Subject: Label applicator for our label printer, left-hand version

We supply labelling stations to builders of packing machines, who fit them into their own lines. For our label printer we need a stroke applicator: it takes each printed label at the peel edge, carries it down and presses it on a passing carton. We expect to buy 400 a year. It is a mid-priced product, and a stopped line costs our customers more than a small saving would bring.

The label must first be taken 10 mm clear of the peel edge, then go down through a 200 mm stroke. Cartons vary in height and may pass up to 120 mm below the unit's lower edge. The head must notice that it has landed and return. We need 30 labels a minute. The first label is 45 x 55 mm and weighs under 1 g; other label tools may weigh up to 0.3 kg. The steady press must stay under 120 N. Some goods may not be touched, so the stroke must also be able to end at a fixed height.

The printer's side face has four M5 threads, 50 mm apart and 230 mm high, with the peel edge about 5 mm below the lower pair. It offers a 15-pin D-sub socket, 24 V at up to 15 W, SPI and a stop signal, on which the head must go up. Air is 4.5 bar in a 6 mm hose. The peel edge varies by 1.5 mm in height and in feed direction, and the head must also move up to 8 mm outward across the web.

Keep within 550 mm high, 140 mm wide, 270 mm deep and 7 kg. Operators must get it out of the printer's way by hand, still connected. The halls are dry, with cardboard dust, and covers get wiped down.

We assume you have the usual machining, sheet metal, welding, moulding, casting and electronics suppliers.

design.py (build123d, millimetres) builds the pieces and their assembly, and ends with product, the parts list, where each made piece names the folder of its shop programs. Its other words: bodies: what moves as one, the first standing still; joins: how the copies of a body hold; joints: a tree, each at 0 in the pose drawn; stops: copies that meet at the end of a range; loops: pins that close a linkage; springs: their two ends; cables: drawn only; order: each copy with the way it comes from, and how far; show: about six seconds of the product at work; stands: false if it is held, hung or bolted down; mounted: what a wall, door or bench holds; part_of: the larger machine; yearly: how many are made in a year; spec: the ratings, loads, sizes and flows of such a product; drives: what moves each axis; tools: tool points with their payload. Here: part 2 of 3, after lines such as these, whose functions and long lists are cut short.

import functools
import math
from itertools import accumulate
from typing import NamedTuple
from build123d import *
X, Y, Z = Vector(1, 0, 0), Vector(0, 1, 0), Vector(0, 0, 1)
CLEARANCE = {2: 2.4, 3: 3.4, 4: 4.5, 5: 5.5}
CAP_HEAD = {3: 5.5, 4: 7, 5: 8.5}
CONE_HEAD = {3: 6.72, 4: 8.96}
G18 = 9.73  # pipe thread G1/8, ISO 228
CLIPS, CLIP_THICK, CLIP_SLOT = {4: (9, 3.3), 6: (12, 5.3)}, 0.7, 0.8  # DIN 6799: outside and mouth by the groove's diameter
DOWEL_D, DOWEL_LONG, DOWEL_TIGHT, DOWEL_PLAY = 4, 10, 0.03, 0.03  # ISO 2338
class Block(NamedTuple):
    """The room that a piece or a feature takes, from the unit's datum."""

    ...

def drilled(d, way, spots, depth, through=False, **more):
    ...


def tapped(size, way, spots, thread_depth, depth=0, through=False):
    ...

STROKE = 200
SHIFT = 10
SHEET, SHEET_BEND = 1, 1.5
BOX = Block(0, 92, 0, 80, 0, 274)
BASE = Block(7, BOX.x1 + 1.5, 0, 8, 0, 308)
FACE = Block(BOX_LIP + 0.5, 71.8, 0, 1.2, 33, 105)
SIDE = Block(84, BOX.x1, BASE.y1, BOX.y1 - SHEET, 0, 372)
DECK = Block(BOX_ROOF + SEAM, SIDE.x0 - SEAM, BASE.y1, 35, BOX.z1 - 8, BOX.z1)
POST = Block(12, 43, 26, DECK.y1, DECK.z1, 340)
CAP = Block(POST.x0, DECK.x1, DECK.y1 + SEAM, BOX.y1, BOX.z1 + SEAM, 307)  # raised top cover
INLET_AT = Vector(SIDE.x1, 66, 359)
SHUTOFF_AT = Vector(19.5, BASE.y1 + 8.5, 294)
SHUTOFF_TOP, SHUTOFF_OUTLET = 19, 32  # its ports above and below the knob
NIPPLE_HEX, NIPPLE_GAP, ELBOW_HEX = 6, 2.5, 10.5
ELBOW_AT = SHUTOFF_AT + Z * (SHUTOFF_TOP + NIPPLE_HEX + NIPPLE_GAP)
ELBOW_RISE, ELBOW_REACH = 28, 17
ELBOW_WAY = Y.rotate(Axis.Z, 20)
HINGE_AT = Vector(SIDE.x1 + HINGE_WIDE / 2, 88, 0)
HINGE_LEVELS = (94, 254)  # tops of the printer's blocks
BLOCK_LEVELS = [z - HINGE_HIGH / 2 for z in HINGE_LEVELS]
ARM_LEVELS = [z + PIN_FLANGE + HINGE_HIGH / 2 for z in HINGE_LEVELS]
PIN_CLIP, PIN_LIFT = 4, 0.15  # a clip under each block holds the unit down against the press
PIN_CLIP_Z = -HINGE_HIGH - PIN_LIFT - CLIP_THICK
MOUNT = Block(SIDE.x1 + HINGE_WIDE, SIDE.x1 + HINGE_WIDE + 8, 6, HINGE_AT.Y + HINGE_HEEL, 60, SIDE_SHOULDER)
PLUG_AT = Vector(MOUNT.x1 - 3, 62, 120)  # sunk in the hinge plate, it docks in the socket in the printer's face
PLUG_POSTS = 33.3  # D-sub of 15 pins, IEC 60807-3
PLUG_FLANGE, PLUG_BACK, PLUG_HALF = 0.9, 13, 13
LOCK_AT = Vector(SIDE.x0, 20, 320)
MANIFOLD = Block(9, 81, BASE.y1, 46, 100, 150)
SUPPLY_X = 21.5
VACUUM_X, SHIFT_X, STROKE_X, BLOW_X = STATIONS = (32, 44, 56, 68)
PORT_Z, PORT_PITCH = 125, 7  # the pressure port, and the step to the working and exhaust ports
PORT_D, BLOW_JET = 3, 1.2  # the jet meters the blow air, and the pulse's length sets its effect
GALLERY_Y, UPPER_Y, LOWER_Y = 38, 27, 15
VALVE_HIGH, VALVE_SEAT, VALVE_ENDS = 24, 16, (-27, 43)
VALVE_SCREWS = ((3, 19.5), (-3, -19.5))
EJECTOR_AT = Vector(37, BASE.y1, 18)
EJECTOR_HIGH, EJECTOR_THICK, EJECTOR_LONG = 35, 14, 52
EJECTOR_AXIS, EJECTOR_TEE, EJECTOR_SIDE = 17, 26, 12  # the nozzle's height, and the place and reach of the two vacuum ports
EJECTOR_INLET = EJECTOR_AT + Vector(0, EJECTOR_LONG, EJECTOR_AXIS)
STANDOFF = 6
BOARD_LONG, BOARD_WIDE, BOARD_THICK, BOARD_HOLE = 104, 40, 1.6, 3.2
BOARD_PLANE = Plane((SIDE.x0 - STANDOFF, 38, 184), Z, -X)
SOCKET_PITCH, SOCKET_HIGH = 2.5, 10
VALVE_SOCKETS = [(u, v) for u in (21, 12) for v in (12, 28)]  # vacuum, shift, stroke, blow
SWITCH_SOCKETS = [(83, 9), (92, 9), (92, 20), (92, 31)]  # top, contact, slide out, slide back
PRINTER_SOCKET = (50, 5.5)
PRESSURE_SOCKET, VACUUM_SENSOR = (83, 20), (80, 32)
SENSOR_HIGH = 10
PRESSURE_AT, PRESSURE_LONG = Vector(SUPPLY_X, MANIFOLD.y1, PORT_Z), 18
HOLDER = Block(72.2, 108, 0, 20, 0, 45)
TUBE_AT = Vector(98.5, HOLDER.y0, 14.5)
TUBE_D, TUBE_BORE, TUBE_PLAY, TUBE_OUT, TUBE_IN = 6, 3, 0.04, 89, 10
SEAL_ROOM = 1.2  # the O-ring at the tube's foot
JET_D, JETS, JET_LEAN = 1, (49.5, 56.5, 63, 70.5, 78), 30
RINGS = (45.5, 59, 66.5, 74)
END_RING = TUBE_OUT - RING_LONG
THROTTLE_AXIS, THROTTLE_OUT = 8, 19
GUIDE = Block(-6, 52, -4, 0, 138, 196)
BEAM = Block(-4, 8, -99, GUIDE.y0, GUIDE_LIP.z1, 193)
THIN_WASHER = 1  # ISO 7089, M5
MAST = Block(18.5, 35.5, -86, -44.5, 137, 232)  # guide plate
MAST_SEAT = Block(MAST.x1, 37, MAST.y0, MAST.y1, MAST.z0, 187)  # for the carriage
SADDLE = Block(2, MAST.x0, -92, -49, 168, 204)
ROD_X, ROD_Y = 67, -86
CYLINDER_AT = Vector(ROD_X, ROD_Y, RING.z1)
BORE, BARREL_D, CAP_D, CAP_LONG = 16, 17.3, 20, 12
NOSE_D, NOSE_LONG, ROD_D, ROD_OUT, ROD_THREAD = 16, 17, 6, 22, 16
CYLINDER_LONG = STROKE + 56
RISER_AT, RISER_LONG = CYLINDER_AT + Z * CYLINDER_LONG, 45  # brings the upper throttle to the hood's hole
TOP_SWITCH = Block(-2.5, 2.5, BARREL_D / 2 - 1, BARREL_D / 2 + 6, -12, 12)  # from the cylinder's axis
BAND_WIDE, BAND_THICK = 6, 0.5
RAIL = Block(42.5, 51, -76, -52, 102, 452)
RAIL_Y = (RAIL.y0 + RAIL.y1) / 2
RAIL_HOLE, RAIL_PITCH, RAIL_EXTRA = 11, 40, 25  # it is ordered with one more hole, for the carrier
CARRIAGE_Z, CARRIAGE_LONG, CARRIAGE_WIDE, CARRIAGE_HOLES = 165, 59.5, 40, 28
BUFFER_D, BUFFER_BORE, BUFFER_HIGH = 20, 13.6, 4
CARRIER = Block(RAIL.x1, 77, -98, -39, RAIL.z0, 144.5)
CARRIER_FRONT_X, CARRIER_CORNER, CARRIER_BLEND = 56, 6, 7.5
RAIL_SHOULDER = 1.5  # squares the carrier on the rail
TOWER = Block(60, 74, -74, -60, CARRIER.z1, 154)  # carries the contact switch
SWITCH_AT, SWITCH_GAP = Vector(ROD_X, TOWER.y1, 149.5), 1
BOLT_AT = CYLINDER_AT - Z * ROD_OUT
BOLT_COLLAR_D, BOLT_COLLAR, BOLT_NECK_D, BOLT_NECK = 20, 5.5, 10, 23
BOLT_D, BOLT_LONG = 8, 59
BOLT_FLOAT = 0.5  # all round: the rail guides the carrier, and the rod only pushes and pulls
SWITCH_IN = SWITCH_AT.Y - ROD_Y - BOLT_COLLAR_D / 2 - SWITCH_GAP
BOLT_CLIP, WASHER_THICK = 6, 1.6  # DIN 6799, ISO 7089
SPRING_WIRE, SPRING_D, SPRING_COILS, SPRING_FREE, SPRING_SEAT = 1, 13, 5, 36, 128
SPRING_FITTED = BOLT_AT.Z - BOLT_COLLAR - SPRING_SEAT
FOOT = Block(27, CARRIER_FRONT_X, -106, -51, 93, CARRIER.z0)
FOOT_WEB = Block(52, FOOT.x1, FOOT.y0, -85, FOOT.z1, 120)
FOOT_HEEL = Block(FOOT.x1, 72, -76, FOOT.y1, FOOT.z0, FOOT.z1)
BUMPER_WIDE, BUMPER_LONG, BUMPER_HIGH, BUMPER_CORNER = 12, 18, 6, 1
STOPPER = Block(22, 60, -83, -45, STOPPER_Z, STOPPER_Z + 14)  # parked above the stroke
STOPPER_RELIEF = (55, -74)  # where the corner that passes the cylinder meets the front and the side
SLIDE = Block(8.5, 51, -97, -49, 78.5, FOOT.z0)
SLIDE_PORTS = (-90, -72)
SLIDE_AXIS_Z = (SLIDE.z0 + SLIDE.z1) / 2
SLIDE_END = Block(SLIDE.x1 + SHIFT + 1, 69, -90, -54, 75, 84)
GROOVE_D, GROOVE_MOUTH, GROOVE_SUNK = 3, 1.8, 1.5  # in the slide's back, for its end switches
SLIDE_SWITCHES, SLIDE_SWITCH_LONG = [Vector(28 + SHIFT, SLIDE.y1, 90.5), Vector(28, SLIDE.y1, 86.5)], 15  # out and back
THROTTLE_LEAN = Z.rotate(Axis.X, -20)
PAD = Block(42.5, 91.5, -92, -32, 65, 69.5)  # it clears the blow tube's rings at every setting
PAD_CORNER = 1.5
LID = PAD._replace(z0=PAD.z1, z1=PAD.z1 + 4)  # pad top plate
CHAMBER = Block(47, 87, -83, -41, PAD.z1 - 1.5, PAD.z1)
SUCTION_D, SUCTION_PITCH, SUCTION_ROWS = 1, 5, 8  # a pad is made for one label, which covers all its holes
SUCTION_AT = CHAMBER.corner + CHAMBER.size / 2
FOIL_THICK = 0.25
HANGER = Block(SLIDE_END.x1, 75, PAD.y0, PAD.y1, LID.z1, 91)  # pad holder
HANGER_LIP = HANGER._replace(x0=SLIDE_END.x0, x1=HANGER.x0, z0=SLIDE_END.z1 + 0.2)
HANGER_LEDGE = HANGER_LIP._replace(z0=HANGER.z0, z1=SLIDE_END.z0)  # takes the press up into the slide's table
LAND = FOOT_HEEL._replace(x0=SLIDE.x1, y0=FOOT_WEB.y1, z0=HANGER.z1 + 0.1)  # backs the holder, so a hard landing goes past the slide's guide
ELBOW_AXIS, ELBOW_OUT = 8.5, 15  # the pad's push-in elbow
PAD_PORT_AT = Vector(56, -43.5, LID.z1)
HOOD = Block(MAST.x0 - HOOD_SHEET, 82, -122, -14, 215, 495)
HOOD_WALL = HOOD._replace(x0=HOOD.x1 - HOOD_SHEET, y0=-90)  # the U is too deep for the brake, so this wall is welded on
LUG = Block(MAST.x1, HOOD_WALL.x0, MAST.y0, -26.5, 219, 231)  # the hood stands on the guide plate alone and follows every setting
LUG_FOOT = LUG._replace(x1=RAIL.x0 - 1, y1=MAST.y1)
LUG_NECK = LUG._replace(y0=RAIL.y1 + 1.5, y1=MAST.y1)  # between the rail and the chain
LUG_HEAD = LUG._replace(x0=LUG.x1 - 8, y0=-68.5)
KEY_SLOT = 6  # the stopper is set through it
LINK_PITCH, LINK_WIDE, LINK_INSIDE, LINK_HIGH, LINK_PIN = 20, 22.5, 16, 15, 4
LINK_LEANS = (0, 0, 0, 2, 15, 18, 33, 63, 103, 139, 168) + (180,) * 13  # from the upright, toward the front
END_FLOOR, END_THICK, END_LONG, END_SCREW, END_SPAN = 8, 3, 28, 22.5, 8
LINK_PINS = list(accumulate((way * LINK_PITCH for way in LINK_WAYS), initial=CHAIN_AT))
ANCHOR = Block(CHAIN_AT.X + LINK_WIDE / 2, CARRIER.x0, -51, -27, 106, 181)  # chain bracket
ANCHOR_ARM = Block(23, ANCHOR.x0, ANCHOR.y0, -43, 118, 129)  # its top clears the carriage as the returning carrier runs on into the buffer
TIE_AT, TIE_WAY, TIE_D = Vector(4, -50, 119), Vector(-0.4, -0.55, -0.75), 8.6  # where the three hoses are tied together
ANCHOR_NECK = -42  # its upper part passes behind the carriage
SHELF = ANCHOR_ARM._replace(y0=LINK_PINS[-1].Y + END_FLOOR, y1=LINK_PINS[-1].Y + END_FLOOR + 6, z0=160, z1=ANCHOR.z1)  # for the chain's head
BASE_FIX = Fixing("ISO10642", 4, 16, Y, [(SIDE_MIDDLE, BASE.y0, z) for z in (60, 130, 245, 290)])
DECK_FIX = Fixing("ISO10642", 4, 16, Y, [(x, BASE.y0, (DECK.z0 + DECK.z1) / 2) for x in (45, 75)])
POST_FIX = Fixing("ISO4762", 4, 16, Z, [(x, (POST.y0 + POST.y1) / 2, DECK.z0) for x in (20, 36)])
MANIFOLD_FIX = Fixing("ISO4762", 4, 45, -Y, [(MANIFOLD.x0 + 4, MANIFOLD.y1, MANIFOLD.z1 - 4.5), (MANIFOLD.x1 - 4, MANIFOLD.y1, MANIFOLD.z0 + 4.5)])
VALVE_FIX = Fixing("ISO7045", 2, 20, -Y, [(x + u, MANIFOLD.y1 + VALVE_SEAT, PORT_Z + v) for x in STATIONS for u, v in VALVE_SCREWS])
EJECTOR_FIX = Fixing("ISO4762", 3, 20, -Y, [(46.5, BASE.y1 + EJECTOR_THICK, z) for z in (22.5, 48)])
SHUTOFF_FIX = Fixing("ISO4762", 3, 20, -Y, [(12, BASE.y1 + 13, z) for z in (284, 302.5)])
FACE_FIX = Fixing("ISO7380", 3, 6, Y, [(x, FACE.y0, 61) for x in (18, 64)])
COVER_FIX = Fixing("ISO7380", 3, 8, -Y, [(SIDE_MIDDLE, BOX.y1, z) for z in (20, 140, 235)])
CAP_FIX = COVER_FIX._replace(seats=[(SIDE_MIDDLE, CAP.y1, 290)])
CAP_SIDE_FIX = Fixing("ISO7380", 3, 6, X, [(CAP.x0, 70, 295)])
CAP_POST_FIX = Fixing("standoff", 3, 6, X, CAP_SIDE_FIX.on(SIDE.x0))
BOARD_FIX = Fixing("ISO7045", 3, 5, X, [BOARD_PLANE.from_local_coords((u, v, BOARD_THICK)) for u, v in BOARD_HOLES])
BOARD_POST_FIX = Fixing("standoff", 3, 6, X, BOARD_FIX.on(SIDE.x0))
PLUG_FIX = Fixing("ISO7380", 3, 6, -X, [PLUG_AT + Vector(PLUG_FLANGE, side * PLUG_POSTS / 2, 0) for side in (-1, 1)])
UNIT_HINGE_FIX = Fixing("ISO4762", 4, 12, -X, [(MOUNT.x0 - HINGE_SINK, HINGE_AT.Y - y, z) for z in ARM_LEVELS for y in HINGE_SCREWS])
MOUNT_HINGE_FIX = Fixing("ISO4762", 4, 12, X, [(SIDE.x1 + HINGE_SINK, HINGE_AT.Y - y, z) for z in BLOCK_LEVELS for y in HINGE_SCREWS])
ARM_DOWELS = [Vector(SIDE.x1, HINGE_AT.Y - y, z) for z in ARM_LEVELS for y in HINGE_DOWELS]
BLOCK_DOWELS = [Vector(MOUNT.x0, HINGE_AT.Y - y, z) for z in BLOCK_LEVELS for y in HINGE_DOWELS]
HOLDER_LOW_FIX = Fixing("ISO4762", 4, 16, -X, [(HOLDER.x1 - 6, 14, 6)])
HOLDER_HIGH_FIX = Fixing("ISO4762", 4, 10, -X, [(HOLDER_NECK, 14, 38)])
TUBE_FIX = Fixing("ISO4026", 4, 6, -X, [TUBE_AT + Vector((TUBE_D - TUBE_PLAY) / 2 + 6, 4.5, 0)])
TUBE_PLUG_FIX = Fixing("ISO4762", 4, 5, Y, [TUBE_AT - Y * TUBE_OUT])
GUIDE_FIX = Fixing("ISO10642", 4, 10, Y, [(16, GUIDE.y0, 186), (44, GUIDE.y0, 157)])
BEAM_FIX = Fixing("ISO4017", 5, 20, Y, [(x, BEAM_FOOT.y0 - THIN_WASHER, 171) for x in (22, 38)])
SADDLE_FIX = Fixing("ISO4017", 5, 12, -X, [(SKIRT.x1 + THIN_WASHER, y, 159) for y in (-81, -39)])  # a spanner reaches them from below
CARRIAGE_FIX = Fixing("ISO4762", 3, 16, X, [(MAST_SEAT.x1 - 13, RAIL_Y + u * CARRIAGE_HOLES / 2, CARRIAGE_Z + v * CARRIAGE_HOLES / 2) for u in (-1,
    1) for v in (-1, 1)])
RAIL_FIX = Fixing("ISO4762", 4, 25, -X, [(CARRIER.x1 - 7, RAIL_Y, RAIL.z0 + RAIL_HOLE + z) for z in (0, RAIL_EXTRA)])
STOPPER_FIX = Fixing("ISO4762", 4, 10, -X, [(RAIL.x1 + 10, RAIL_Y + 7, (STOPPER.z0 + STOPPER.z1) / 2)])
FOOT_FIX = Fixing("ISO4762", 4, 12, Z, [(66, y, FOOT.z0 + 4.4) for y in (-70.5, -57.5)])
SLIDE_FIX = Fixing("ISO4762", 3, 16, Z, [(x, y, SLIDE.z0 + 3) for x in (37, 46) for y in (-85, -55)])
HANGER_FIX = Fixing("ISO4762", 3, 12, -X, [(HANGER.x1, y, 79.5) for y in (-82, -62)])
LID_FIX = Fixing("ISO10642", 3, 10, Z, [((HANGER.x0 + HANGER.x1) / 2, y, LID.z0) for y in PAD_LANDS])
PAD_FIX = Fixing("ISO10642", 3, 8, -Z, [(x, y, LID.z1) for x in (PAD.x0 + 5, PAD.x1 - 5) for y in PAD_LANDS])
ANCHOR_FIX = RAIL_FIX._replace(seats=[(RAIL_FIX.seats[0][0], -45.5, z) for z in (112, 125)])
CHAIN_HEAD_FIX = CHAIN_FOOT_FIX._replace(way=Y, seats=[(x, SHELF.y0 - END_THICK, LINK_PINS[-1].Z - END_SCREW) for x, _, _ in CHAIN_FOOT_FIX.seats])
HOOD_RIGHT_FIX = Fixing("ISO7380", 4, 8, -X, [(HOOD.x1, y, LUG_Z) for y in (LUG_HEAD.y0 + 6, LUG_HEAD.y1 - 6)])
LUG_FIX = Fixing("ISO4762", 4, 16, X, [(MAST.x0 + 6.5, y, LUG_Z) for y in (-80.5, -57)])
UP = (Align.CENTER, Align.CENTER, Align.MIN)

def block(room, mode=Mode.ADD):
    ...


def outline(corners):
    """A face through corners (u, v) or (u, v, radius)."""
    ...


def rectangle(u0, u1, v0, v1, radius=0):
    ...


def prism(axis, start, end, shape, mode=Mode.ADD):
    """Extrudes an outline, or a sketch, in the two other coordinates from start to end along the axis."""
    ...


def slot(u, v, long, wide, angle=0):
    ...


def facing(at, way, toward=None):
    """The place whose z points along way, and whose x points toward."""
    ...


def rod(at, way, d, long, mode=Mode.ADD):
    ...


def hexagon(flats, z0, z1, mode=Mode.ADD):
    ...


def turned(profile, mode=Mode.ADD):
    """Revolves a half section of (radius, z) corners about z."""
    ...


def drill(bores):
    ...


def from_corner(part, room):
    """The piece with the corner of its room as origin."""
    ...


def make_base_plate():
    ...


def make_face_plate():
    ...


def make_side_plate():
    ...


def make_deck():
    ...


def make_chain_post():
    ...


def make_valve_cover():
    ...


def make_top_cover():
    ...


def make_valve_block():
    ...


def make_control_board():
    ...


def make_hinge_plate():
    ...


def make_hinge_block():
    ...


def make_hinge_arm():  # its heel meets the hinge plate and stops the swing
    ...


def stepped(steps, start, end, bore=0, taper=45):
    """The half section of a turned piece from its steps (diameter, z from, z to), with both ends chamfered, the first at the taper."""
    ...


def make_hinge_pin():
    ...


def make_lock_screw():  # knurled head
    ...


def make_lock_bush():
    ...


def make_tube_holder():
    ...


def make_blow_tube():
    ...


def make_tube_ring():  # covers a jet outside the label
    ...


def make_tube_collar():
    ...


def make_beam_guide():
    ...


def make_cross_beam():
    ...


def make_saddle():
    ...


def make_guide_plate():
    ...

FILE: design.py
def make_hood_wall():
    with BuildPart() as wall:
        prism("x", HOOD_WALL.x0, HOOD_WALL.x1, [(HOOD_WALL.y0, HOOD.z0), (HOOD.y1, HOOD.z0, 2), (HOOD.y1, HOOD.z1), (HOOD_WALL.y0, HOOD.z1)])
        _, y, z = STOPPER_FIX.seats[0]
        prism("x", HOOD_WALL.x0, HOOD_WALL.x1, slot(y, z - STROKE / 2, STROKE, KEY_SLOT, 90), Mode.SUBTRACT)
        drill(HOOD_RIGHT_FIX.clearance(HOOD_WALL.x1, HOOD_WALL.x0))
    return from_corner(wall.part, HOOD_WALL)


LUG_HOLES = [*LUG_FIX.threads(LUG_FOOT.x0, LUG_FOOT.x1), *HOOD_RIGHT_FIX.threads(LUG_HEAD.x1, LUG_HEAD.x0)]


def make_hood_lug():
    foot, neck, head = LUG_FOOT, LUG_NECK, LUG_HEAD
    with BuildPart() as lug:
        prism("z", LUG.z0, LUG.z1, [(foot.x0, foot.y0), (foot.x1, foot.y0), (foot.x1, neck.y0, 3.2), (head.x0, neck.y0, 3.2), (head.x0, head.y0),
            (head.x1, head.y0), (head.x1, head.y1), (head.x0, head.y1), (head.x0, neck.y1, 3.2), (foot.x0, neck.y1)])
        drill(LUG_HOLES)
    return from_corner(lug.part, LUG)


# ---------------------------------------------------------------- carrier and pad
CLIP_Z = CARRIER.z0 - WASHER_THICK - CLIP_THICK
CLIP_GROOVE = (CLIP_Z + CLIP_THICK - CLIP_SLOT - BOLT_AT.Z, CLIP_Z + CLIP_THICK - BOLT_AT.Z)
BOLT_SECTION = stepped([(BOLT_D, -BOLT_LONG, -BOLT_NECK), (BOLT_NECK_D, -BOLT_NECK, -BOLT_COLLAR), (BOLT_COLLAR_D, -BOLT_COLLAR, 0)], 0.5, 0.5)
BOLT_HOLES = tapped(ROD_D, -Z, [(0, 0, 0)], ROD_THREAD + 1.5, ROD_THREAD + 3.5)


def make_adapter_bolt():  # knurled collar, set on the rod with threadlocker
    with BuildPart() as bolt:
        turned(BOLT_SECTION)
        turned(rectangle(BOLT_CLIP / 2, BOLT_D, *CLIP_GROOVE), Mode.SUBTRACT)
        drill(BOLT_HOLES)
    return bolt.part


def make_buffer():
    with BuildPart() as buffer:
        with BuildSketch():
            Circle(BUFFER_D / 2)
            Circle(BUFFER_BORE / 2, mode=Mode.SUBTRACT)
        extrude(amount=BUFFER_HIGH)
    return buffer.part


def make_contact_spring():
    with BuildPart() as spring:
        with BuildSketch():
            Circle(SPRING_D / 2)
            Circle(SPRING_D / 2 - SPRING_WIRE, mode=Mode.SUBTRACT)
        extrude(amount=SPRING_FITTED)
    return spring.part


CARRIER_HOLES = [
    *drilled(BOLT_D + 2 * BOLT_FLOAT, -Z, [(ROD_X, ROD_Y, CARRIER.z1)], CARRIER.size.Z, True, counterbore=SPRING_D + 1, sink=CARRIER.z1 - SPRING_SEAT),
    *RAIL_FIX.clearance(CARRIER.x1, CARRIER.x0),
    *FOOT_FIX.threads(CARRIER.z0),
    *ANCHOR_FIX.clearance(CARRIER.x1, CARRIER.x0),
    *drilled(4.5, -Y, [SWITCH_AT], TOWER.size.Y, True, thread=5, pitch=0.5, thread_depth=TOWER.size.Y),
]


def make_carrier_block():
    shoulder_x, shoulder_y = CARRIER.x0 - RAIL_SHOULDER, RAIL.y0 - RAIL_SHOULDER
    step = CARRIER_FRONT_X - shoulder_x
    blend_y = shoulder_y - math.sqrt(step * (2 * CARRIER_BLEND - step))
    with BuildPart() as carrier:
        with BuildSketch(Plane.XY.offset(CARRIER.z0)):
            add(outline([(CARRIER_FRONT_X, CARRIER.y0, 1.5), (CARRIER.x1, CARRIER.y0, CARRIER_CORNER), (CARRIER.x1, CARRIER.y1, 1),
                (CARRIER.x0, CARRIER.y1), (CARRIER.x0, RAIL.y0), (shoulder_x, RAIL.y0), (shoulder_x, blend_y), (CARRIER_FRONT_X, blend_y)]))
            with Locations((CARRIER_FRONT_X - CARRIER_BLEND, blend_y)):
                Circle(CARRIER_BLEND, mode=Mode.SUBTRACT)
        extrude(amount=CARRIER.size.Z)
        block(TOWER)
        drill(CARRIER_HOLES)
    return from_corner(carrier.part, CARRIER)


FOOT_HOLES = [*FOOT_FIX.clearance(LAND.z0, FOOT.z1), *SLIDE_FIX.threads(FOOT.z0)[::2], *SLIDE_FIX.threads(FOOT.z0, FOOT.z1)[1::2]]


def make_carrier_foot():
    with BuildPart() as foot:
        prism("z", LAND.z0, FOOT.z1, [(FOOT.x0, FOOT.y0, 2.5), (FOOT.x1, FOOT.y0), (FOOT.x1, FOOT_HEEL.y0, 4.2), (FOOT_HEEL.x1, FOOT_HEEL.y0, 2),
            (FOOT_HEEL.x1, FOOT.y1, 2), (FOOT.x0, FOOT.y1, 2.5)])
        for room in (FOOT._replace(x1=LAND.x0), FOOT._replace(y1=LAND.y0)):  # the slide's seat
            block(room._replace(z0=LAND.z0, z1=FOOT.z0), Mode.SUBTRACT)
        block(FOOT_WEB)
        drill(FOOT_HOLES)
    return from_corner(foot.part, FOOT)


ANCHOR_HOLES = [ANCHOR_FIX.threads(ANCHOR.x1, ANCHOR.x0)[0], ANCHOR_FIX.threads(ANCHOR.x1)[1], *CHAIN_HEAD_FIX.threads(SHELF.y0, SHELF.y1)]


def make_chain_bracket():
    with BuildPart() as anchor:
        prism("x", ANCHOR.x0, ANCHOR.x1, [(ANCHOR.y0, ANCHOR.z0, 2), (ANCHOR.y1, ANCHOR.z0, 8), (ANCHOR.y1, SHELF.z0, 4.2), (SHELF.y1, SHELF.z0),
            (SHELF.y1, ANCHOR.z1), (ANCHOR_NECK, ANCHOR.z1, 2), (ANCHOR_NECK, ANCHOR_ARM.z1, 4.2), (ANCHOR.y0, ANCHOR_ARM.z1)])
        block(ANCHOR_ARM)
        block(SHELF)
        drill(ANCHOR_HOLES)
    return from_corner(anchor.part, ANCHOR)


STOPPER_HOLES = STOPPER_FIX.threads(STOPPER.x1, RAIL.x1 + 0.1)


def make_stopper():  # clamped on the rail for blow pads and for transport
    relief_x, relief_y = STOPPER_RELIEF
    with BuildPart() as stopper:
        prism("z", STOPPER.z0, STOPPER.z1, [(STOPPER.x0, STOPPER.y0, 2), (relief_x, STOPPER.y0, 2), (STOPPER.x1, relief_y, 2), (STOPPER.x1, STOPPER.y1, 2),
            (STOPPER.x0, STOPPER.y1, 2)])
        prism("z", STOPPER.z0, STOPPER.z1, rectangle(RAIL.x0, RAIL.x1 + 0.1, RAIL.y0 - 2.2, RAIL.y1 + 2.2, 2.1), Mode.SUBTRACT)
        drill(STOPPER_HOLES)
    return from_corner(stopper.part, STOPPER)


def make_bumper():  # 70 Shore A, bonded under the stopper with cyanoacrylate; it ends every stroke of a blow pad
    with BuildPart() as bumper:
        with BuildSketch():
            RectangleRounded(BUMPER_WIDE, BUMPER_LONG, BUMPER_CORNER)
        extrude(amount=BUMPER_HIGH)
    return bumper.part


HANGER_HOLES = [*HANGER_FIX.clearance(HANGER.x1, HANGER.x0), *LID_FIX.threads(HANGER.z0)]


def make_pad_holder():
    with BuildPart() as hanger:
        for room in (HANGER, HANGER_LIP, HANGER_LEDGE):
            block(room)
        drill(HANGER_HOLES)
    return from_corner(hanger.part, HANGER)


PAD_OUTLINE = rectangle(PAD.x0, PAD.x1, PAD.y0, PAD.y1, PAD_CORNER)
LID_HOLES = [*LID_FIX.clearance(LID.z0, LID.z1), *PAD_FIX.clearance(LID.z1, LID.z0), *tapped(5, -Z, [PAD_PORT_AT], LID.size.Z, LID.size.Z, True)]
SUCTION_SPOTS = [(SUCTION_AT.X + spot.position.X, SUCTION_AT.Y + spot.position.Y) for spot in GridLocations(SUCTION_PITCH, SUCTION_PITCH,
    SUCTION_ROWS, SUCTION_ROWS)]
PAD_HOLES = [*PAD_FIX.threads(PAD.z1, PAD.z0), *drilled(SUCTION_D, -Z, [(x, y, CHAMBER.z0) for x, y in SUCTION_SPOTS], CHAMBER.z0 - PAD.z0, True)]


def make_pad_top_plate():  # its faced underside closes the vacuum chamber
    with BuildPart() as lid:
        prism("z", LID.z0, LID.z1, PAD_OUTLINE)
        drill(LID_HOLES)
    return from_corner(lid.part, LID)


def perforated():
    with BuildSketch(mode=Mode.PRIVATE) as face:
        add(outline(PAD_OUTLINE))
        with Locations(SUCTION_SPOTS):
            Circle(SUCTION_D / 2, mode=Mode.SUBTRACT)
    return face.sketch


def make_pad():
    with BuildPart() as pad:
        prism("z", PAD.z0, PAD.z1, perforated())
        prism("z", CHAMBER.z0, CHAMBER.z1, rectangle(*CHAMBER[:4], 3.2), Mode.SUBTRACT)
        drill(PAD_FIX.threads(PAD.z1, PAD.z0))
    return from_corner(pad.part, PAD)


FOIL = PAD._replace(z0=PAD.z0 - FOIL_THICK, z1=PAD.z0)


def make_sliding_foil():
    with BuildPart() as foil:
        prism("z", FOIL.z0, FOIL.z1, perforated())
    return from_corner(foil.part, FOIL)


# ---------------------------------------------------------------- bought: standard parts
KEY = {2: 1.5, 3: 2.5, 4: 3, 5: 4}
SMALL_KEY = {3: 2, 4: 2.5, 5: 2.5}
HEXAGON_HEAD = {5: (8, 3.5)}
ROUND_HEAD = {("ISO7380", 3): (5.7, 1.65), ("ISO7380", 4): (7.6, 2.2), ("ISO7045", 2): (4, 1.6), ("ISO7045", 3): (5.6, 2.4)}


@functools.cache
def make_screw(standard, size, length):
    r, tip = size / 2, 0.12 * size
    with BuildPart() as screw:
        if standard == "ISO4762":
            head, top = CAP_HEAD[size] / 2, size
            crown = [(r, 0), (head, 0), (head, 0.9 * top), (head - 0.1 * top, top)]
        elif standard == "ISO10642":
            head, top = CONE_HEAD[size] / 2, 0
            crown = [(r, r - head), (head, 0)]
        elif standard in ("ISO4026", "ISO4017"):
            crown, top = [(r, 0)], 0
        else:
            head, top = ROUND_HEAD[standard, size][0] / 2, ROUND_HEAD[standard, size][1]
            rim = 0.15 if standard == "ISO7380" else 0.45
            crown = [(r, 0), (head, 0), (head, rim * top), (0.85 * head, (0.45 + 0.55 * rim) * top), (0.55 * head, top)]
        turned([(0, -length), (r - tip, -length), (r, tip - length), *crown, (0, top)])
        if standard == "ISO7045":
            with Locations((0, 0, top)):
                Box(size, size / 5, top, mode=Mode.SUBTRACT)
                Box(size / 5, size, top, mode=Mode.SUBTRACT)
        elif standard == "ISO4017":
            add(make_nut(0, *HEXAGON_HEAD[size]))
        else:
            hexagon({"ISO4762": KEY[size], "ISO4026": size / 2}.get(standard, SMALL_KEY[size]), top - 0.4 * size, top, Mode.SUBTRACT)
    return screw.part


def screws(fix):
    return [facing(seat, -fix.way) * make_screw(fix.standard, fix.size, fix.length) for seat in fix.seats]


def make_washer(bore, d, thick):
    with BuildPart() as washer:
        Cylinder(d / 2, thick, align=UP)
        Hole(bore / 2)
    return washer.part


def make_nut(thread, flats, high):
    with BuildPart() as nut:
        hexagon(flats, 0, high)
        turned([(thread / 2, 0), (flats / 2, 0), (0.6 * flats, 0.06 * flats), (0.6 * flats, high - 0.06 * flats), (flats / 2, high),
            (thread / 2, high)], Mode.INTERSECT)
    return nut.part


@functools.cache
def make_clip(groove):  # DIN 6799
    outside, gap = CLIPS[groove]
    with BuildPart() as clip:
        with BuildSketch():
            Circle(outside / 2)
            Circle(groove / 2, mode=Mode.SUBTRACT)
            Rectangle(outside, gap, align=(Align.MAX, Align.CENTER), mode=Mode.SUBTRACT)
        extrude(amount=CLIP_THICK)
    return clip.part


@functools.cache
def make_dowel():  # ISO 2338
    with BuildPart() as dowel:
        Cylinder(DOWEL_D / 2, DOWEL_LONG, align=UP)
        chamfer(dowel.edges().filter_by(GeomType.CIRCLE), 0.4)
    return dowel.part


def make_o_ring():
    with BuildPart() as ring:
        Torus(2.25, 0.75)
    return ring.part


@functools.cache
def make_standoff(size, long):
    with BuildPart() as standoff:
        hexagon(CAP_HEAD[size], 0, long)
        rod((0, 0, 0), -Z, size, 2 * size)
        rod((0, 0, long), -Z, size, min(long - 1, 8), Mode.SUBTRACT)
    return standoff.part


def standoffs(fix, long):
    return [facing(seat, -fix.way, Z) * make_standoff(fix.size, long) for seat in fix.seats]


# ---------------------------------------------------------------- bought: cylinder, rail and slide
def make_cylinder_body():
    cap, barrel, end = CAP_D / 2, BARREL_D / 2, -CYLINDER_LONG
    with BuildPart() as body:
        turned([(0, NOSE_LONG), (NOSE_D / 2 - 0.9, NOSE_LONG), (NOSE_D / 2, NOSE_LONG - 0.9), (NOSE_D / 2, 0), (cap - 0.5, 0), (cap, -0.5),
            (cap, 0.5 - CAP_LONG), (barrel, -CAP_LONG - 1),
                (barrel, end + CAP_LONG + 1), (cap, end + CAP_LONG - 0.5), (cap, end + 0.5), (cap - 0.5, end), (0, end)])
        rod((0, 0, -CAP_LONG), -Z, BORE, CYLINDER_LONG - 2 * CAP_LONG, Mode.SUBTRACT)
        rod((0, 0, NOSE_LONG), -Z, ROD_D + 0.1, NOSE_LONG + CAP_LONG, Mode.SUBTRACT)
        rod(Y.rotate(Axis.Z, 40) * cap - Z * CAP_LONG / 2, -Y.rotate(Axis.Z, 40), 3.5, 1.5, Mode.SUBTRACT)  # cushioning screw
        rod((0, cap, -CAP_LONG / 2), -Y, 5, 5, Mode.SUBTRACT)  # front port
        rod((0, 5.5, -CAP_LONG / 2), -Z, 2, CAP_LONG / 2, Mode.SUBTRACT)
        rod((0, 0, end), Z, 5, 5, Mode.SUBTRACT)  # rear port, on the axis
        rod((0, 0, end), Z, 2, CAP_LONG, Mode.SUBTRACT)
    return body.part


def make_cylinder_rod():
    low = CAP_LONG - CYLINDER_LONG
    with BuildPart() as piston:
        rod((0, 0, low), Z, BORE - 0.1, CYLINDER_LONG - 2 * CAP_LONG - STROKE)
        rod((0, 0, low), Z, ROD_D, ROD_OUT + ROD_THREAD - low)
        chamfer(piston.edges().group_by(Axis.Z)[-1], 0.6)
        with Locations((5, 0, ROD_OUT - 2.25), (-5, 0, ROD_OUT - 2.25)):  # spanner flats
            Box(5, ROD_D, 4.5, mode=Mode.SUBTRACT)
    return piston.part


def rail_section(play):
    half, top, seat = RAIL.size.Y / 2 + play, RAIL.x0 - play, RAIL.x1 + play
    flank = [(seat, half), (RAIL.x0 + 4.6, half), (RAIL.x0 + 3.6, half - 1.2), (RAIL.x0 + 2.6, half - 1.2), (RAIL.x0 + 1.6, half), (top + 0.4, half),
        (top, half - 0.4)]
    return [(x, RAIL_Y + y) for x, y in flank] + [(x, RAIL_Y - y) for x, y in reversed(flank)]


RAIL_TAPS = [(RAIL.x1, RAIL_Y, RAIL.z0 + RAIL_HOLE + z) for z in (RAIL_EXTRA, *range(0, int(RAIL.size.Z - RAIL_HOLE), RAIL_PITCH))]
CARRIAGE = Block(MAST_SEAT.x1, RAIL.x1 - 3, RAIL_Y - CARRIAGE_WIDE / 2, RAIL_Y + CARRIAGE_WIDE / 2, CARRIAGE_Z - CARRIAGE_LONG / 2, CARRIAGE_Z + CARRIAGE_LONG / 2)


def make_rail():
    with BuildPart() as rail:
        prism("z", RAIL.z0, RAIL.z1, rail_section(0))
        drill(drilled(4, -X, RAIL_TAPS, RAIL.size.X, True))
    return from_corner(rail.part, RAIL)


def make_carriage():
    with BuildPart() as carriage:
        block(CARRIAGE._replace(z0=CARRIAGE.z0 + 7, z1=CARRIAGE.z1 - 7))
        block(CARRIAGE._replace(x0=CARRIAGE.x0 + 0.5, y0=CARRIAGE.y0 + 0.5, y1=CARRIAGE.y1 - 0.5))  # end caps
        prism("z", CARRIAGE.z0, CARRIAGE.z1, rail_section(0.05), Mode.SUBTRACT)
        drill(drilled(3, X, CARRIAGE_FIX.on(CARRIAGE.x0), 4))
    return from_corner(carriage.part, CARRIAGE)


SLIDE_PISTON_AT = Vector(SLIDE.x0 + 14, -64, SLIDE_AXIS_Z)  # the rear end of its bore
SLIDE_BORE, SLIDE_PISTON = 10, 8


def slide_tongue(play):
    y, z = -76, SLIDE.z0
    flank = [(2.5 + play, z - 1), (2.5 + play, z + 2 - play), (4.5 + play, z + 2 - play), (4.5 + play, z + 4.5 + play)]
    return [(y + u, v) for u, v in flank] + [(y - u, v) for u, v in reversed(flank)]


def switch_groove(at, long, mode):
    rod(at - Y * GROOVE_SUNK, X, GROOVE_D, long, mode)
    block(Block(at.X, at.X + long, at.Y - GROOVE_SUNK, at.Y, at.Z - GROOVE_MOUTH / 2, at.Z + GROOVE_MOUTH / 2), mode)


@functools.cache
def make_slide_switch():
    with BuildPart() as switch:
        switch_groove(X * (2 - SLIDE_SWITCH_LONG), SLIDE_SWITCH_LONG, Mode.ADD)
        block(Block(-2, 2, 0, 2, -GROOVE_D / 2, GROOVE_D / 2))  # the lead leaves here
    return switch.part


def make_slide_body():
    with BuildPart() as body:
        block(SLIDE)
        notch = Block(SLIDE.x0 + 12, SLIDE.x1, SLIDE.y0, SLIDE.y0 + 8, SLIDE.z0 + 8, SLIDE.z1)
        block(notch, Mode.SUBTRACT)
        rod((notch.x0, notch.y0 + 4, notch.z0 + 3.3), X, 6, 3)  # stroke adjuster with its nut
        rod((notch.x0, notch.y0 + 4, notch.z0 + 3.3), X, 3.5, 7)
        for y in (-80, -74):  # sensor grooves
            block(Block(SLIDE.x0, SLIDE.x1, y - 1.4, y + 1.4, SLIDE.z1 - 2.5, SLIDE.z1), Mode.SUBTRACT)
        for _, y, z in SLIDE_SWITCHES:
            switch_groove(Vector(SLIDE.x0, y, z), SLIDE.size.X, Mode.SUBTRACT)
        prism("x", SLIDE.x0 + 6, SLIDE.x1, slide_tongue(0.05), Mode.SUBTRACT)
        rod(SLIDE_PISTON_AT, X, SLIDE_BORE, SLIDE_PISTON + SHIFT, Mode.SUBTRACT)
        rod(SLIDE_PISTON_AT, X, 4.1, SLIDE.size.X, Mode.SUBTRACT)
        drill(drilled(5, X, [(SLIDE.x0, y, SLIDE_AXIS_Z) for y in SLIDE_PORTS], 4.5))
        drill(drilled(3, Y, [(x, SLIDE.y0, SLIDE.z0 + 3.8) for x in (25, 40)], 4))
        drill(SLIDE_FIX.clearance(SLIDE.z0, SLIDE.z1))
    return from_corner(body.part, SLIDE)


def make_slide_table():
    with BuildPart() as table:
        block(SLIDE_END)
        block(Block(SLIDE.x0 + 7 + SHIFT, SLIDE_END.x0, -81, -59, SLIDE_END.z0, SLIDE.z0 - 0.3))
        prism("x", SLIDE.x0 + 7 + SHIFT, SLIDE_END.x0, slide_tongue(0))
        rod(SLIDE_PISTON_AT + X * SHIFT, X, SLIDE_BORE - 0.1, SLIDE_PISTON)
        rod(SLIDE_PISTON_AT + X * SHIFT, X, 4, SLIDE_END.x0 - SLIDE_PISTON_AT.X - SHIFT)
        block(Block(SLIDE_END.x0 - 0.8, SLIDE_END.x0, -67, -61, SLIDE_END.z0, SLIDE_AXIS_Z + 3))  # the rod's yoke
        drill(drilled(3, -X, HANGER_FIX.on(SLIDE_END.x1), SLIDE_END.size.X - 0.2))
    return from_corner(table.part, SLIDE_END)


# ---------------------------------------------------------------- bought: air parts
def stud(thread, long, bore):
    rod((0, 0, 0), -Z, thread, long)
    rod((0, 0, 2), -Z, bore, long + 2, Mode.SUBTRACT)


def collet(mouth, height, d, mode=Mode.ADD):
    """The captive sleeve of a release collar, behind the mouth of a push-in fitting."""
    rod((mouth, 0, height), -X, d, 4, mode)
    rod((mouth - 3, 0, height), -X, d + 1, 1, mode)


@functools.cache
def make_throttle_body():
    with BuildPart() as body:
        turned([(0, 0), (3.8, 0), (3.8, 3), (4.5, 3.4), (4.5, 12.4), (0, 12.4)])
        hexagon(8, 12.4, 15)
        rod((0, 0, 15), Z, 4, 1.5)  # needle
        with Locations((0, 0, 16.5)):
            Box(4, 0.8, 2, mode=Mode.SUBTRACT)
        rod((0, 0, THROTTLE_AXIS), X, 6, 6)
        rod((5.5, 0, THROTTLE_AXIS), X, 9, THROTTLE_OUT - 8.5)
        stud(5, 4, 2)
        rod((0, 0, 0), Z, 2, THROTTLE_AXIS + 1, Mode.SUBTRACT)
        rod((0, 0, THROTTLE_AXIS), X, 2, THROTTLE_OUT, Mode.SUBTRACT)
        rod((6, 0, THROTTLE_AXIS), X, 4.2, THROTTLE_OUT, Mode.SUBTRACT)
        collet(THROTTLE_OUT - 3, THROTTLE_AXIS, 6, Mode.SUBTRACT)
    return body.part


@functools.cache
def make_throttle_collar():
    with BuildPart() as collar:
        rod((THROTTLE_OUT - 3, 0, THROTTLE_AXIS), X, 6, 3)
        rod((THROTTLE_OUT - 1.5, 0, THROTTLE_AXIS), X, 8.6, 1.5)
        collet(THROTTLE_OUT - 3, THROTTLE_AXIS, 6)
        rod((0, 0, THROTTLE_AXIS), X, 4.2, THROTTLE_OUT, Mode.SUBTRACT)
    return collar.part


FITTING_HIGH = {4: 14, 6: 16}


@functools.cache
def make_fitting(thread, hose):
    high, flats = FITTING_HIGH[hose], 8 if hose == 4 else 12
    with BuildPart() as fitting:
        turned([(0, 0), (flats / 2 - 0.1, 0), (flats / 2 - 0.1, high - 2.5), (hose / 2 + 0.9, high - 2.5), (hose / 2 + 0.9, high - 1.2),
            (flats / 2 - 0.4, high - 1.2), (flats / 2 - 0.4, high), (0, high)])
        hexagon(flats, 0, 5)
        stud(thread, 4 if hose == 4 else 6, hose - 1.5)
        rod((0, 0, 2), Z, hose + 0.2, high, Mode.SUBTRACT)
    return fitting.part


def make_riser():
    with BuildPart() as riser:
        hexagon(8, 0, RISER_LONG)
        stud(5, 4, 2.5)
        rod((0, 0, 0), Z, 2.5, RISER_LONG, Mode.SUBTRACT)
        rod((0, 0, RISER_LONG), -Z, 5, 5, Mode.SUBTRACT)
    return riser.part


def make_small_elbow():
    with BuildPart() as elbow:
        hexagon(8, 0, 3.5)
        rod((0, 0, 0), Z, 7.5, ELBOW_AXIS)
        with Locations((0, 0, ELBOW_AXIS)):
            Box(8.6, 8.6, 8.6)
        rod((0, 0, ELBOW_AXIS), X, 8.4, ELBOW_OUT)
        stud(5, 3.5, 2.5)
        rod((0, 0, 0), Z, 2.5, ELBOW_AXIS, Mode.SUBTRACT)
        rod((-1.5, 0, ELBOW_AXIS), X, 4.2, ELBOW_OUT + 1.5, Mode.SUBTRACT)
    return elbow.part


@functools.cache
def make_silencer():
    with BuildPart() as silencer:
        hexagon(8, 0, 2.5)
        turned([(0, 2.5), (3.4, 2.5), (2.8, 6.5), (0, 6.5)])
        stud(5, 3.5, 2.5)
    return silencer.part


@functools.cache
def make_blanking_plug():
    with BuildPart() as plug:
        rod((0, 0, 0), Z, 8, 2.5)
        rod((0, 0, 0), -Z, 5, 3.5)
        hexagon(2.5, 0.5, 2.5, Mode.SUBTRACT)
    return plug.part


@functools.cache
def make_valve():
    low, high = VALVE_ENDS
    with BuildPart() as valve:
        block(Block(-5, 5, 0, VALVE_SEAT, low, high))
        block(Block(-5, 5, 0, VALVE_HIGH, -16, 16))  # spool housing
        block(Block(-5, 5, 0, VALVE_HIGH, 23, high))  # coil with plug
        rod((0, VALVE_HIGH, 27), Y, 3, 0.8)  # manual override
        rod((0, VALVE_HIGH, 36), Y, 2, 0.5)  # lamp
        drill(drilled(PORT_D, Y, [(0, 0, step * PORT_PITCH) for step in range(-2, 3)], 8))
        drill(drilled(2.2, Y, [(u, 0, v) for u, v in VALVE_SCREWS], VALVE_SEAT, True))
    return valve.part


def make_ejector():
    with BuildPart() as ejector:
        block(Block(-7, 14, 0, EJECTOR_THICK, 0, EJECTOR_HIGH))
        block(Block(-6, 6, EJECTOR_THICK, EJECTOR_LONG, EJECTOR_AXIS - 7, EJECTOR_AXIS + 7))
        rod((0, 7, 0), -Z, 11, 14)  # silencer
        rod((0, 7, EJECTOR_AXIS), -Z, 2.5, EJECTOR_AXIS + 14, Mode.SUBTRACT)
        tee = Vector(0, EJECTOR_TEE, EJECTOR_AXIS)
        rod(tee - X * EJECTOR_SIDE, X, 8, 2 * EJECTOR_SIDE)  # to the blow valve, and to the vacuum sensor
        rod(tee - X * EJECTOR_SIDE, X, 4.2, 2 * EJECTOR_SIDE, Mode.SUBTRACT)
        rod(EJECTOR_INLET - EJECTOR_AT, -Y, 5, 5, Mode.SUBTRACT)
        rod(EJECTOR_INLET - EJECTOR_AT, -Y, 2.4, EJECTOR_LONG - 6, Mode.SUBTRACT)  # nozzle
        drill(drilled(CLEARANCE[3], -Y, [Vector(seat) - EJECTOR_AT for seat in EJECTOR_FIX.seats], EJECTOR_THICK, True))
    return ejector.part


def make_shutoff_body():
    with BuildPart() as body:
        prism("x", -12, 9.5, rectangle(-8.5, 8.5, -14, 13, 2))
        rod((0, 0, 0), Z, 15, SHUTOFF_TOP)
        rod((0, 0, 0), -Z, 12, SHUTOFF_OUTLET)
        rod((0, 0, SHUTOFF_TOP), -Z, 4.5, SHUTOFF_TOP + SHUTOFF_OUTLET, Mode.SUBTRACT)
        rod((0, 0, SHUTOFF_TOP), -Z, G18, 7, Mode.SUBTRACT)
        rod((0, 0, -SHUTOFF_OUTLET), Z, 6.2, 15, Mode.SUBTRACT)
        rod((-12, 0, 0), X, 8.1, 19, Mode.SUBTRACT)
        rod((4.5, 0, 0), X, 10.1, 2.5, Mode.SUBTRACT)
        with BuildSketch(Plane.YZ.offset(-12)):  # the knob's quarter turn
            with BuildLine(mode=Mode.PRIVATE) as path:
                CenterArc((0, 0), 6, 0, 90)
            SlotArc(path.edge(), 2)
        extrude(amount=1.2, mode=Mode.SUBTRACT)
        drill([bore._replace(at=bore.at - SHUTOFF_AT) for bore in SHUTOFF_FIX.clearance(SHUTOFF_AT.Y + 8.5, BASE.y1)])
    return body.part

def make_shutoff_knob():
    with BuildPart() as knob:
        rod((-12.1, 0, 0), -X, 17, 6)
        prism("y", -2.5, 2.5, rectangle(-30.5, -13, -8.2, 8.2, 2))
        rod((-12.1, 0, 0), X, 8, 19)
        rod((4.6, 0, 0), X, 10, 2.3)
        rod((-12.1, 6, 0), X, 1.95, 1.2)
        rod((0, 0, -5), Z, 4, 10, Mode.SUBTRACT)
    return knob.part


def make_nipple():
    with BuildPart() as nipple:
        hexagon(13, 0, NIPPLE_HEX)
        rod((0, 0, -6), Z, G18, NIPPLE_HEX + NIPPLE_GAP + 11)
        rod((0, 0, -6), Z, 5, NIPPLE_HEX + NIPPLE_GAP + 11, Mode.SUBTRACT)
    return nipple.part


def elbow_stem(mode=Mode.ADD):
    hexagon(8, ELBOW_HEX, ELBOW_HEX + 5, mode)
    rod((0, 0, ELBOW_HEX + 4), Z, 10, 1, mode)


def make_elbow_nut():
    with BuildPart() as nut:
        add(make_nut(5, 14, ELBOW_HEX))
        rod((0, 0, 0), Z, G18, 5, Mode.SUBTRACT)
        elbow_stem()
        rod((0, 0, 0), Z, 4.6, ELBOW_HEX + 5, Mode.SUBTRACT)
    return nut.part


def make_elbow_body():
    with BuildPart() as body:
        turned([(0, ELBOW_HEX), (7, ELBOW_HEX), (7, ELBOW_RISE - 7), (6.2, ELBOW_RISE - 6.2), (6.2, ELBOW_RISE), (0, ELBOW_RISE)])
        with Locations((0, 0, ELBOW_RISE)):
            Sphere(6.4)
        rod((0, 0, ELBOW_RISE), X, 12, 6)
        rod((5.5, 0, ELBOW_RISE), X, 14, ELBOW_REACH - 7.5)
        rod((0, 0, ELBOW_HEX), Z, 4.6, ELBOW_RISE - ELBOW_HEX, Mode.SUBTRACT)
        rod((-2.5, 0, ELBOW_RISE), X, 6.2, ELBOW_REACH + 2, Mode.SUBTRACT)
        elbow_stem(Mode.SUBTRACT)
        collet(ELBOW_REACH - 2, ELBOW_RISE, 8, Mode.SUBTRACT)
    return body.part


def make_elbow_collar():
    with BuildPart() as collar:
        rod((ELBOW_REACH - 2, 0, ELBOW_RISE), X, 10, 2)
        collet(ELBOW_REACH - 2, ELBOW_RISE, 8)
        rod((0, 0, ELBOW_RISE), X, 6.2, ELBOW_REACH, Mode.SUBTRACT)
    return collar.part


UNION_IN, UNION_AXIS, UNION_OUT = 20, 10.5, 19


def make_inlet_union():  # its mouth looks up, clear of the printer
    with BuildPart() as union:
        hexagon(15, 0, 4)
        rod((0, 0, -UNION_IN), Z, 12, UNION_IN + 4)
        rod((0, 0, 4), Z, 10, UNION_AXIS - 4)
        rod((-6, 0, UNION_AXIS), X, 12, UNION_OUT + 6)
        rod((0, 0, -UNION_IN), Z, 6.2, UNION_IN + 2, Mode.SUBTRACT)
        rod((0, 0, 0), Z, 4.6, UNION_AXIS, Mode.SUBTRACT)
        rod((-3, 0, UNION_AXIS), X, 6.2, UNION_OUT + 3, Mode.SUBTRACT)
    return union.part


# ---------------------------------------------------------------- bought: electrics
def make_printer_plug():
    with BuildPart() as plug:
        prism("z", 0, PLUG_FLANGE, rectangle(-19.6, 19.6, -6.25, 6.25, 1))
        prism("z", -PLUG_BACK, 0, rectangle(-PLUG_HALF, PLUG_HALF, -5, 5, 3))  # the lead leaves its end
        prism("z", PLUG_FLANGE, 6.5, [(-13.1, 4.6, 2.5), (-11.6, -4.6, 2.5), (11.6, -4.6, 2.5), (13.1, 4.6, 2.5)])
        prism("z", PLUG_FLANGE, 6.5, [(-12.6, 4.2, 2.1), (-11.2, -4.2, 2.1), (11.2, -4.2, 2.1), (12.6, 4.2, 2.1)], Mode.SUBTRACT)
        for count, y in ((8, 1.42), (7, -1.42)):
            with Locations((0, y, 0)), GridLocations(2.77, 1, count, 1):
                Cylinder(0.5, 6, align=UP)
        drill(drilled(3.1, Z, [(side * PLUG_POSTS / 2, 0, 0) for side in (-1, 1)], PLUG_FLANGE, True))
    return plug.part


@functools.cache
def make_socket(poles):
    half = (poles - 1) * SOCKET_PITCH / 2
    with BuildPart() as socket:
        block(Block(-half - 2.45, half + 2.45, -2.9, 2.9, 0, 7))
        block(Block(-half - 1.6, half + 1.6, -2, 2, 7, SOCKET_HIGH))  # the lead's plug, with its key
        block(Block(-1, 1, 2, 2.9, 7, SOCKET_HIGH - 1))
    return socket.part


def make_pressure_sensor():
    with BuildPart() as sensor:
        hexagon(8, 0, 5)
        rod((0, 0, 0), Z, 7.8, PRESSURE_LONG)
        stud(5, 3.5, 1)
    return sensor.part


def make_vacuum_sensor():
    with BuildPart() as sensor:
        Box(7, 7, 3.5, align=UP)
        rod((0, 0, 0), Z, 3, SENSOR_HIGH)
        rod((0, 0, 2), Z, 1, SENSOR_HIGH, Mode.SUBTRACT)
    return sensor.part


def make_top_switch():
    with BuildPart() as switch:
        block(TOP_SWITCH)
        rod(Z * TOP_SWITCH.z0, Z, BARREL_D, TOP_SWITCH.size.Z, Mode.SUBTRACT)
    return switch.part


def make_switch_band():
    with BuildPart() as band:
        for more, mode in ((BAND_THICK, Mode.ADD), (0, Mode.SUBTRACT)):
            rod(-Z * BAND_WIDE / 2, Z, BARREL_D + 2 * more, BAND_WIDE, mode)
            block(Block(TOP_SWITCH.x0 - more, TOP_SWITCH.x1 + more, 0, TOP_SWITCH.y1 + more, -BAND_WIDE / 2, BAND_WIDE / 2), mode)
    return band.part


def make_hose_tie():
    with BuildPart() as tie:
        Cylinder(TIE_D / 2 + 0.8, 2.5)
        block(Block(TIE_D / 2, TIE_D / 2 + 4, -2, 2, -2, 2))  # head
        Cylinder(TIE_D / 2, 4, mode=Mode.SUBTRACT)
    return tie.part


def make_contact_switch():
    with BuildPart() as switch:
        hexagon(7, 0, 2.5)
        rod((0, 0, 7), -Z, 5, 7 + SWITCH_IN)
    return switch.part


# ---------------------------------------------------------------- bought: energy chain
CHEEK, CHEEK_GAP = LINK_HIGH / 2, 0.15
CHEEK_SPLIT = (LINK_WIDE + LINK_INSIDE) / 4


def cheeks(start, end, eye, mate):
    """The side plates between two pins, or from one pin to an end bracket's tail. eye laps outside, mate inside."""
    def side(x0, x1, round_at, hollow_at):
        z0, z1 = (start if start == round_at or start not in (eye, mate) else start + 5), (end if end == round_at or end not in (eye, mate) else end - 5)
        with BuildSketch(mode=Mode.PRIVATE) as plate:
            with Locations((0, (z0 + z1) / 2)):
                Rectangle(LINK_HIGH, z1 - z0)
            if round_at is not None:
                with Locations((0, round_at)):
                    Circle(CHEEK)
            for z in (z for z in hollow_at if z is not None):
                with Locations((0, z)):
                    Circle(CHEEK + 0.2, mode=Mode.SUBTRACT)
        for way in (-1, 1):
            prism("x", way * x0, way * x1, plate.sketch)

    side(CHEEK_SPLIT + CHEEK_GAP / 2, LINK_WIDE / 2, eye, [mate])
    side(CHEEK_SPLIT - CHEEK_GAP / 2, CHEEK_SPLIT + CHEEK_GAP / 2, None, [eye, mate])
    side(LINK_INSIDE / 2, CHEEK_SPLIT - CHEEK_GAP / 2, mate, [eye])
    for way in (-X, X):
        if mate is not None:
            rod(way * (LINK_INSIDE / 2) + Z * mate, way, LINK_PIN - 0.1, (LINK_WIDE - LINK_INSIDE) / 2 - 0.3)
        if eye is not None:
            rod(Z * eye, way, LINK_PIN, LINK_WIDE, Mode.SUBTRACT)


@functools.cache
def make_chain_link():
    with BuildPart() as link:
        cheeks(0, LINK_PITCH, 0, LINK_PITCH)
        block(Block(-LINK_INSIDE / 2, LINK_INSIDE / 2, -CHEEK, 1.8 - CHEEK, 5.5, 14.5))  # inner crossbar
        rod((0, -CHEEK, LINK_PITCH / 2), Y, 2.2, 0.6, Mode.SUBTRACT)  # its dimple
        block(Block(-LINK_INSIDE / 2, LINK_INSIDE / 2, CHEEK - 1.8, CHEEK, 5.2, 14.8))  # outer crossbar, which opens
    return link.part


def end_floor(way):
    """The floor by which an end bracket is screwed down."""
    block(Block(-LINK_INSIDE / 2, LINK_INSIDE / 2, -END_FLOOR, END_THICK - END_FLOOR, *sorted((way * 10, way * END_LONG))))
    seats = [(side * END_SPAN / 2, END_THICK - END_FLOOR, way * END_SCREW) for side in (-1, 1)]
    drill(drilled(CLEARANCE[3], -Y, seats, END_THICK, True, countersink=CONE_HEAD[3]))


def make_chain_foot():
    with BuildPart() as end:
        cheeks(-END_LONG, 0, None, 0)
        end_floor(-1)
    return end.part


def make_chain_head():
    with BuildPart() as end:
        cheeks(0, END_LONG, 0, None)
        end_floor(1)
    return end.part


# ---------------------------------------------------------------- places of the fittings
CYLINDER_PLACE = facing(CYLINDER_AT, -Z, X)
THROTTLES = [  # free into the cylinders, metered out of them
    facing(CYLINDER_AT + Vector(0, -CAP_D / 2, CAP_LONG / 2), -Y, Z),
    facing(RISER_AT + Z * RISER_LONG, Z, Y),
    *(facing((SLIDE.x0, y, SLIDE_AXIS_Z), -X, THROTTLE_LEAN) for y in SLIDE_PORTS),
]
NEEDLE_THROTTLES = [  # these meter air that comes from the hose, so they have no check valve
    facing(EJECTOR_INLET, Y, Z),  # vacuum
    facing(TUBE_AT + Y * HOLDER.size.Y, Y, -X),  # support air
]
FITTINGS = [
    *(facing((x, y, MANIFOLD.z1), Z, X) for x in (STROKE_X, SHIFT_X) for y in (UPPER_Y, LOWER_Y)),
    facing((BLOW_X, UPPER_Y, MANIFOLD.z1), Z, X),
    *(facing((x, y, MANIFOLD.z0), -Z, X) for x, y in ((BLOW_X, LOWER_Y), (VACUUM_X, UPPER_Y), (VACUUM_X, LOWER_Y))),
]
PAD_ELBOW = facing(PAD_PORT_AT, Z, -X)
ELBOW_PLACE = facing(ELBOW_AT, Z, ELBOW_WAY)
TUBE_PLACE = facing(TUBE_AT, -Y, Z.rotate(Axis.Y, -JET_LEAN))
TIE_PLACE = facing(TIE_AT, TIE_WAY, TIE_WAY.cross(-Z))
LINK_PLACES = [Location(pin, (lean, 0, 0)) for pin, lean in zip(LINK_PINS, LINK_LEANS)]


def on_board(spot, turn=0):
    return BOARD_PLANE.location * Location((*spot, BOARD_THICK), (0, 0, turn))


if __name__ == "__main__":
    assembly = Compound(children=[
        Location(MOUNT.corner) * make_hinge_plate(),  # Hinge plate-1
        *[Location(HINGE_AT + Z * z, (0, 180, 0)) * make_hinge_block() for z in BLOCK_LEVELS],  # Hinge block
        *[Location(HINGE_AT + Z * z) * make_hinge_arm() for z in ARM_LEVELS],  # Hinge arm
        *[Location(HINGE_AT + Z * z) * make_hinge_pin() for z in HINGE_LEVELS],  # Hinge pin
        *[facing(HINGE_AT + Z * (z + PIN_CLIP_Z), Z, Y) * make_clip(PIN_CLIP) for z in HINGE_LEVELS],  # Hinge clip
        *[facing(seat - X * DOWEL_LONG / 2, X) * make_dowel() for seat in BLOCK_DOWELS + ARM_DOWELS],  # Hinge dowel
        *screws(MOUNT_HINGE_FIX),  # Hinge screw
        *screws(UNIT_HINGE_FIX),  # Hinge screw
        facing(LOCK_AT + X * SIDE.size.X, X) * make_lock_bush(),  # Lock bush-1
        facing(LOCK_AT, -X) * make_lock_screw(),  # Lock screw-1
        Location(SIDE.corner) * make_side_plate(),  # Side plate-1
        Location(BASE.corner) * make_base_plate(),  # Base plate-1
        *screws(BASE_FIX),  # Frame screw
        Location(DECK.corner) * make_deck(),  # Deck-1
        *screws(DECK_FIX),  # Frame screw
        Location(POST.corner) * make_chain_post(),  # Chain post-1
        *screws(POST_FIX),  # Post screw
        Location(FACE.corner) * make_face_plate(),  # Face plate-1
        *screws(FACE_FIX),  # Face screw
        Location(BOX.corner) * make_valve_cover(),  # Valve cover-1
        Location(CAP.corner) * make_top_cover(),  # Top cover-1
        *screws(COVER_FIX),  # Cover screw
        *screws(CAP_FIX),  # Cover screw
        *screws(CAP_SIDE_FIX),  # Top cover screw
        *standoffs(CAP_POST_FIX, SIDE.x0 - CAP.x0 - SHEET),  # Cover post
        facing(PLUG_AT, X, Y) * make_printer_plug(),  # Printer plug-1
        *screws(PLUG_FIX),  # Plug screw
        *standoffs(BOARD_POST_FIX, STANDOFF),  # Standoff
        BOARD_PLANE.location * make_control_board(),  # Control board-1
        *screws(BOARD_FIX),  # Board screw
        *[on_board(spot, 90) * make_socket(3) for spot in [*VALVE_SOCKETS, *SWITCH_SOCKETS, PRESSURE_SOCKET]],  # Lead socket
        on_board(PRINTER_SOCKET) * make_socket(8),  # Printer socket-1
        on_board(VACUUM_SENSOR) * make_vacuum_sensor(),  # Vacuum sensor-1
        Location(MANIFOLD.corner) * make_valve_block(),  # Valve block-1
        *screws(MANIFOLD_FIX),  # Valve block screw
        facing(PRESSURE_AT, Y, Z) * make_pressure_sensor(),  # Pressure sensor-1
        *[Location((x, MANIFOLD.y1, PORT_Z)) * make_valve() for x in (SHIFT_X, STROKE_X)],  # Cylinder valve
        Location((BLOW_X, MANIFOLD.y1, PORT_Z)) * make_valve(),  # Blow valve-1
        Location((VACUUM_X, MANIFOLD.y1, PORT_Z)) * make_valve(),  # Double valve-1
        *screws(VALVE_FIX),  # Valve screw
        *[facing((x, GALLERY_Y, PORT_Z), way) * make_blanking_plug() for x, way in ((MANIFOLD.x0, -X), (MANIFOLD.x1, X))],  # Blanking plug
        *[facing((MANIFOLD.x0, GALLERY_Y, PORT_Z + step * PORT_PITCH), -X) * make_silencer() for step in (-2, 2)],  # Silencer
        facing((SUPPLY_X, UPPER_Y, MANIFOLD.z1), Z, Y) * make_fitting(G18, 6),  # Supply fitting-1
        *[place * make_fitting(5, 4) for place in FITTINGS],  # Fitting
        PAD_ELBOW * make_small_elbow(),  # Small elbow-1
        *[place * make_throttle_body() for place in THROTTLES],  # Throttle
        *[place * make_throttle_collar() for place in THROTTLES],  # Throttle collar
        *[place * make_throttle_body() for place in NEEDLE_THROTTLES],  # Needle throttle
        *[place * make_throttle_collar() for place in NEEDLE_THROTTLES],  # Needle throttle collar
        Location(EJECTOR_AT) * make_ejector(),  # Ejector-1
        *screws(EJECTOR_FIX),  # Air part screw
        Location(SHUTOFF_AT) * make_shutoff_body(),  # Shut-off valve-1
        Location(SHUTOFF_AT) * make_shutoff_knob(),  # Shut-off knob-1
        *screws(SHUTOFF_FIX),  # Air part screw
        Location(SHUTOFF_AT + Z * SHUTOFF_TOP) * make_nipple(),  # Nipple-1
        ELBOW_PLACE * make_elbow_nut(),  # Inlet elbow nut-1
        ELBOW_PLACE * make_elbow_body(),  # Inlet elbow-1
        ELBOW_PLACE * make_elbow_collar(),  # Inlet elbow collar-1
        facing(INLET_AT, X, Z) * make_inlet_union(),  # Inlet union-1
        facing(INLET_AT - X * SIDE.size.X, -X) * make_nut(12, 15, 4),  # Union nut-1
        Location(HOLDER.corner) * make_tube_holder(),  # Tube holder-1
        *screws(HOLDER_LOW_FIX),  # Holder screw
        *screws(HOLDER_HIGH_FIX),  # Short holder screw
        TUBE_PLACE * Pos(Z=-TUBE_IN - SEAL_ROOM / 2) * make_o_ring(),  # Tube seal-1
        TUBE_PLACE * make_blow_tube(),  # Blow tube-1
        *screws(TUBE_FIX),  # Tube set screw
        TUBE_PLACE * make_tube_collar(),  # Tube collar-1
        *[TUBE_PLACE * Pos(Z=z) * make_tube_ring() for z in RINGS],  # Tube ring
        TUBE_PLACE * Pos(Z=END_RING) * make_tube_ring(),  # End ring-1
        *screws(TUBE_PLUG_FIX),  # Tube plug
        Location(GUIDE.corner) * make_beam_guide(),  # Beam guide-1
        *screws(GUIDE_FIX),  # Guide screw
        Location(BEAM.corner) * make_cross_beam(),  # Cross beam-1
        *[facing(seat, Y) * make_washer(5.3, 10, THIN_WASHER) for seat in BEAM_FIX.seats],  # Beam washer
        *screws(BEAM_FIX),  # Beam screw
        Location(SADDLE.corner) * make_saddle(),  # Saddle-1
        *[facing(seat, -X) * make_washer(5.3, 10, THIN_WASHER) for seat in SADDLE_FIX.seats],  # Saddle washer
        *screws(SADDLE_FIX),  # Saddle screw
        Location(MAST.corner) * make_guide_plate(),  # Guide plate-1
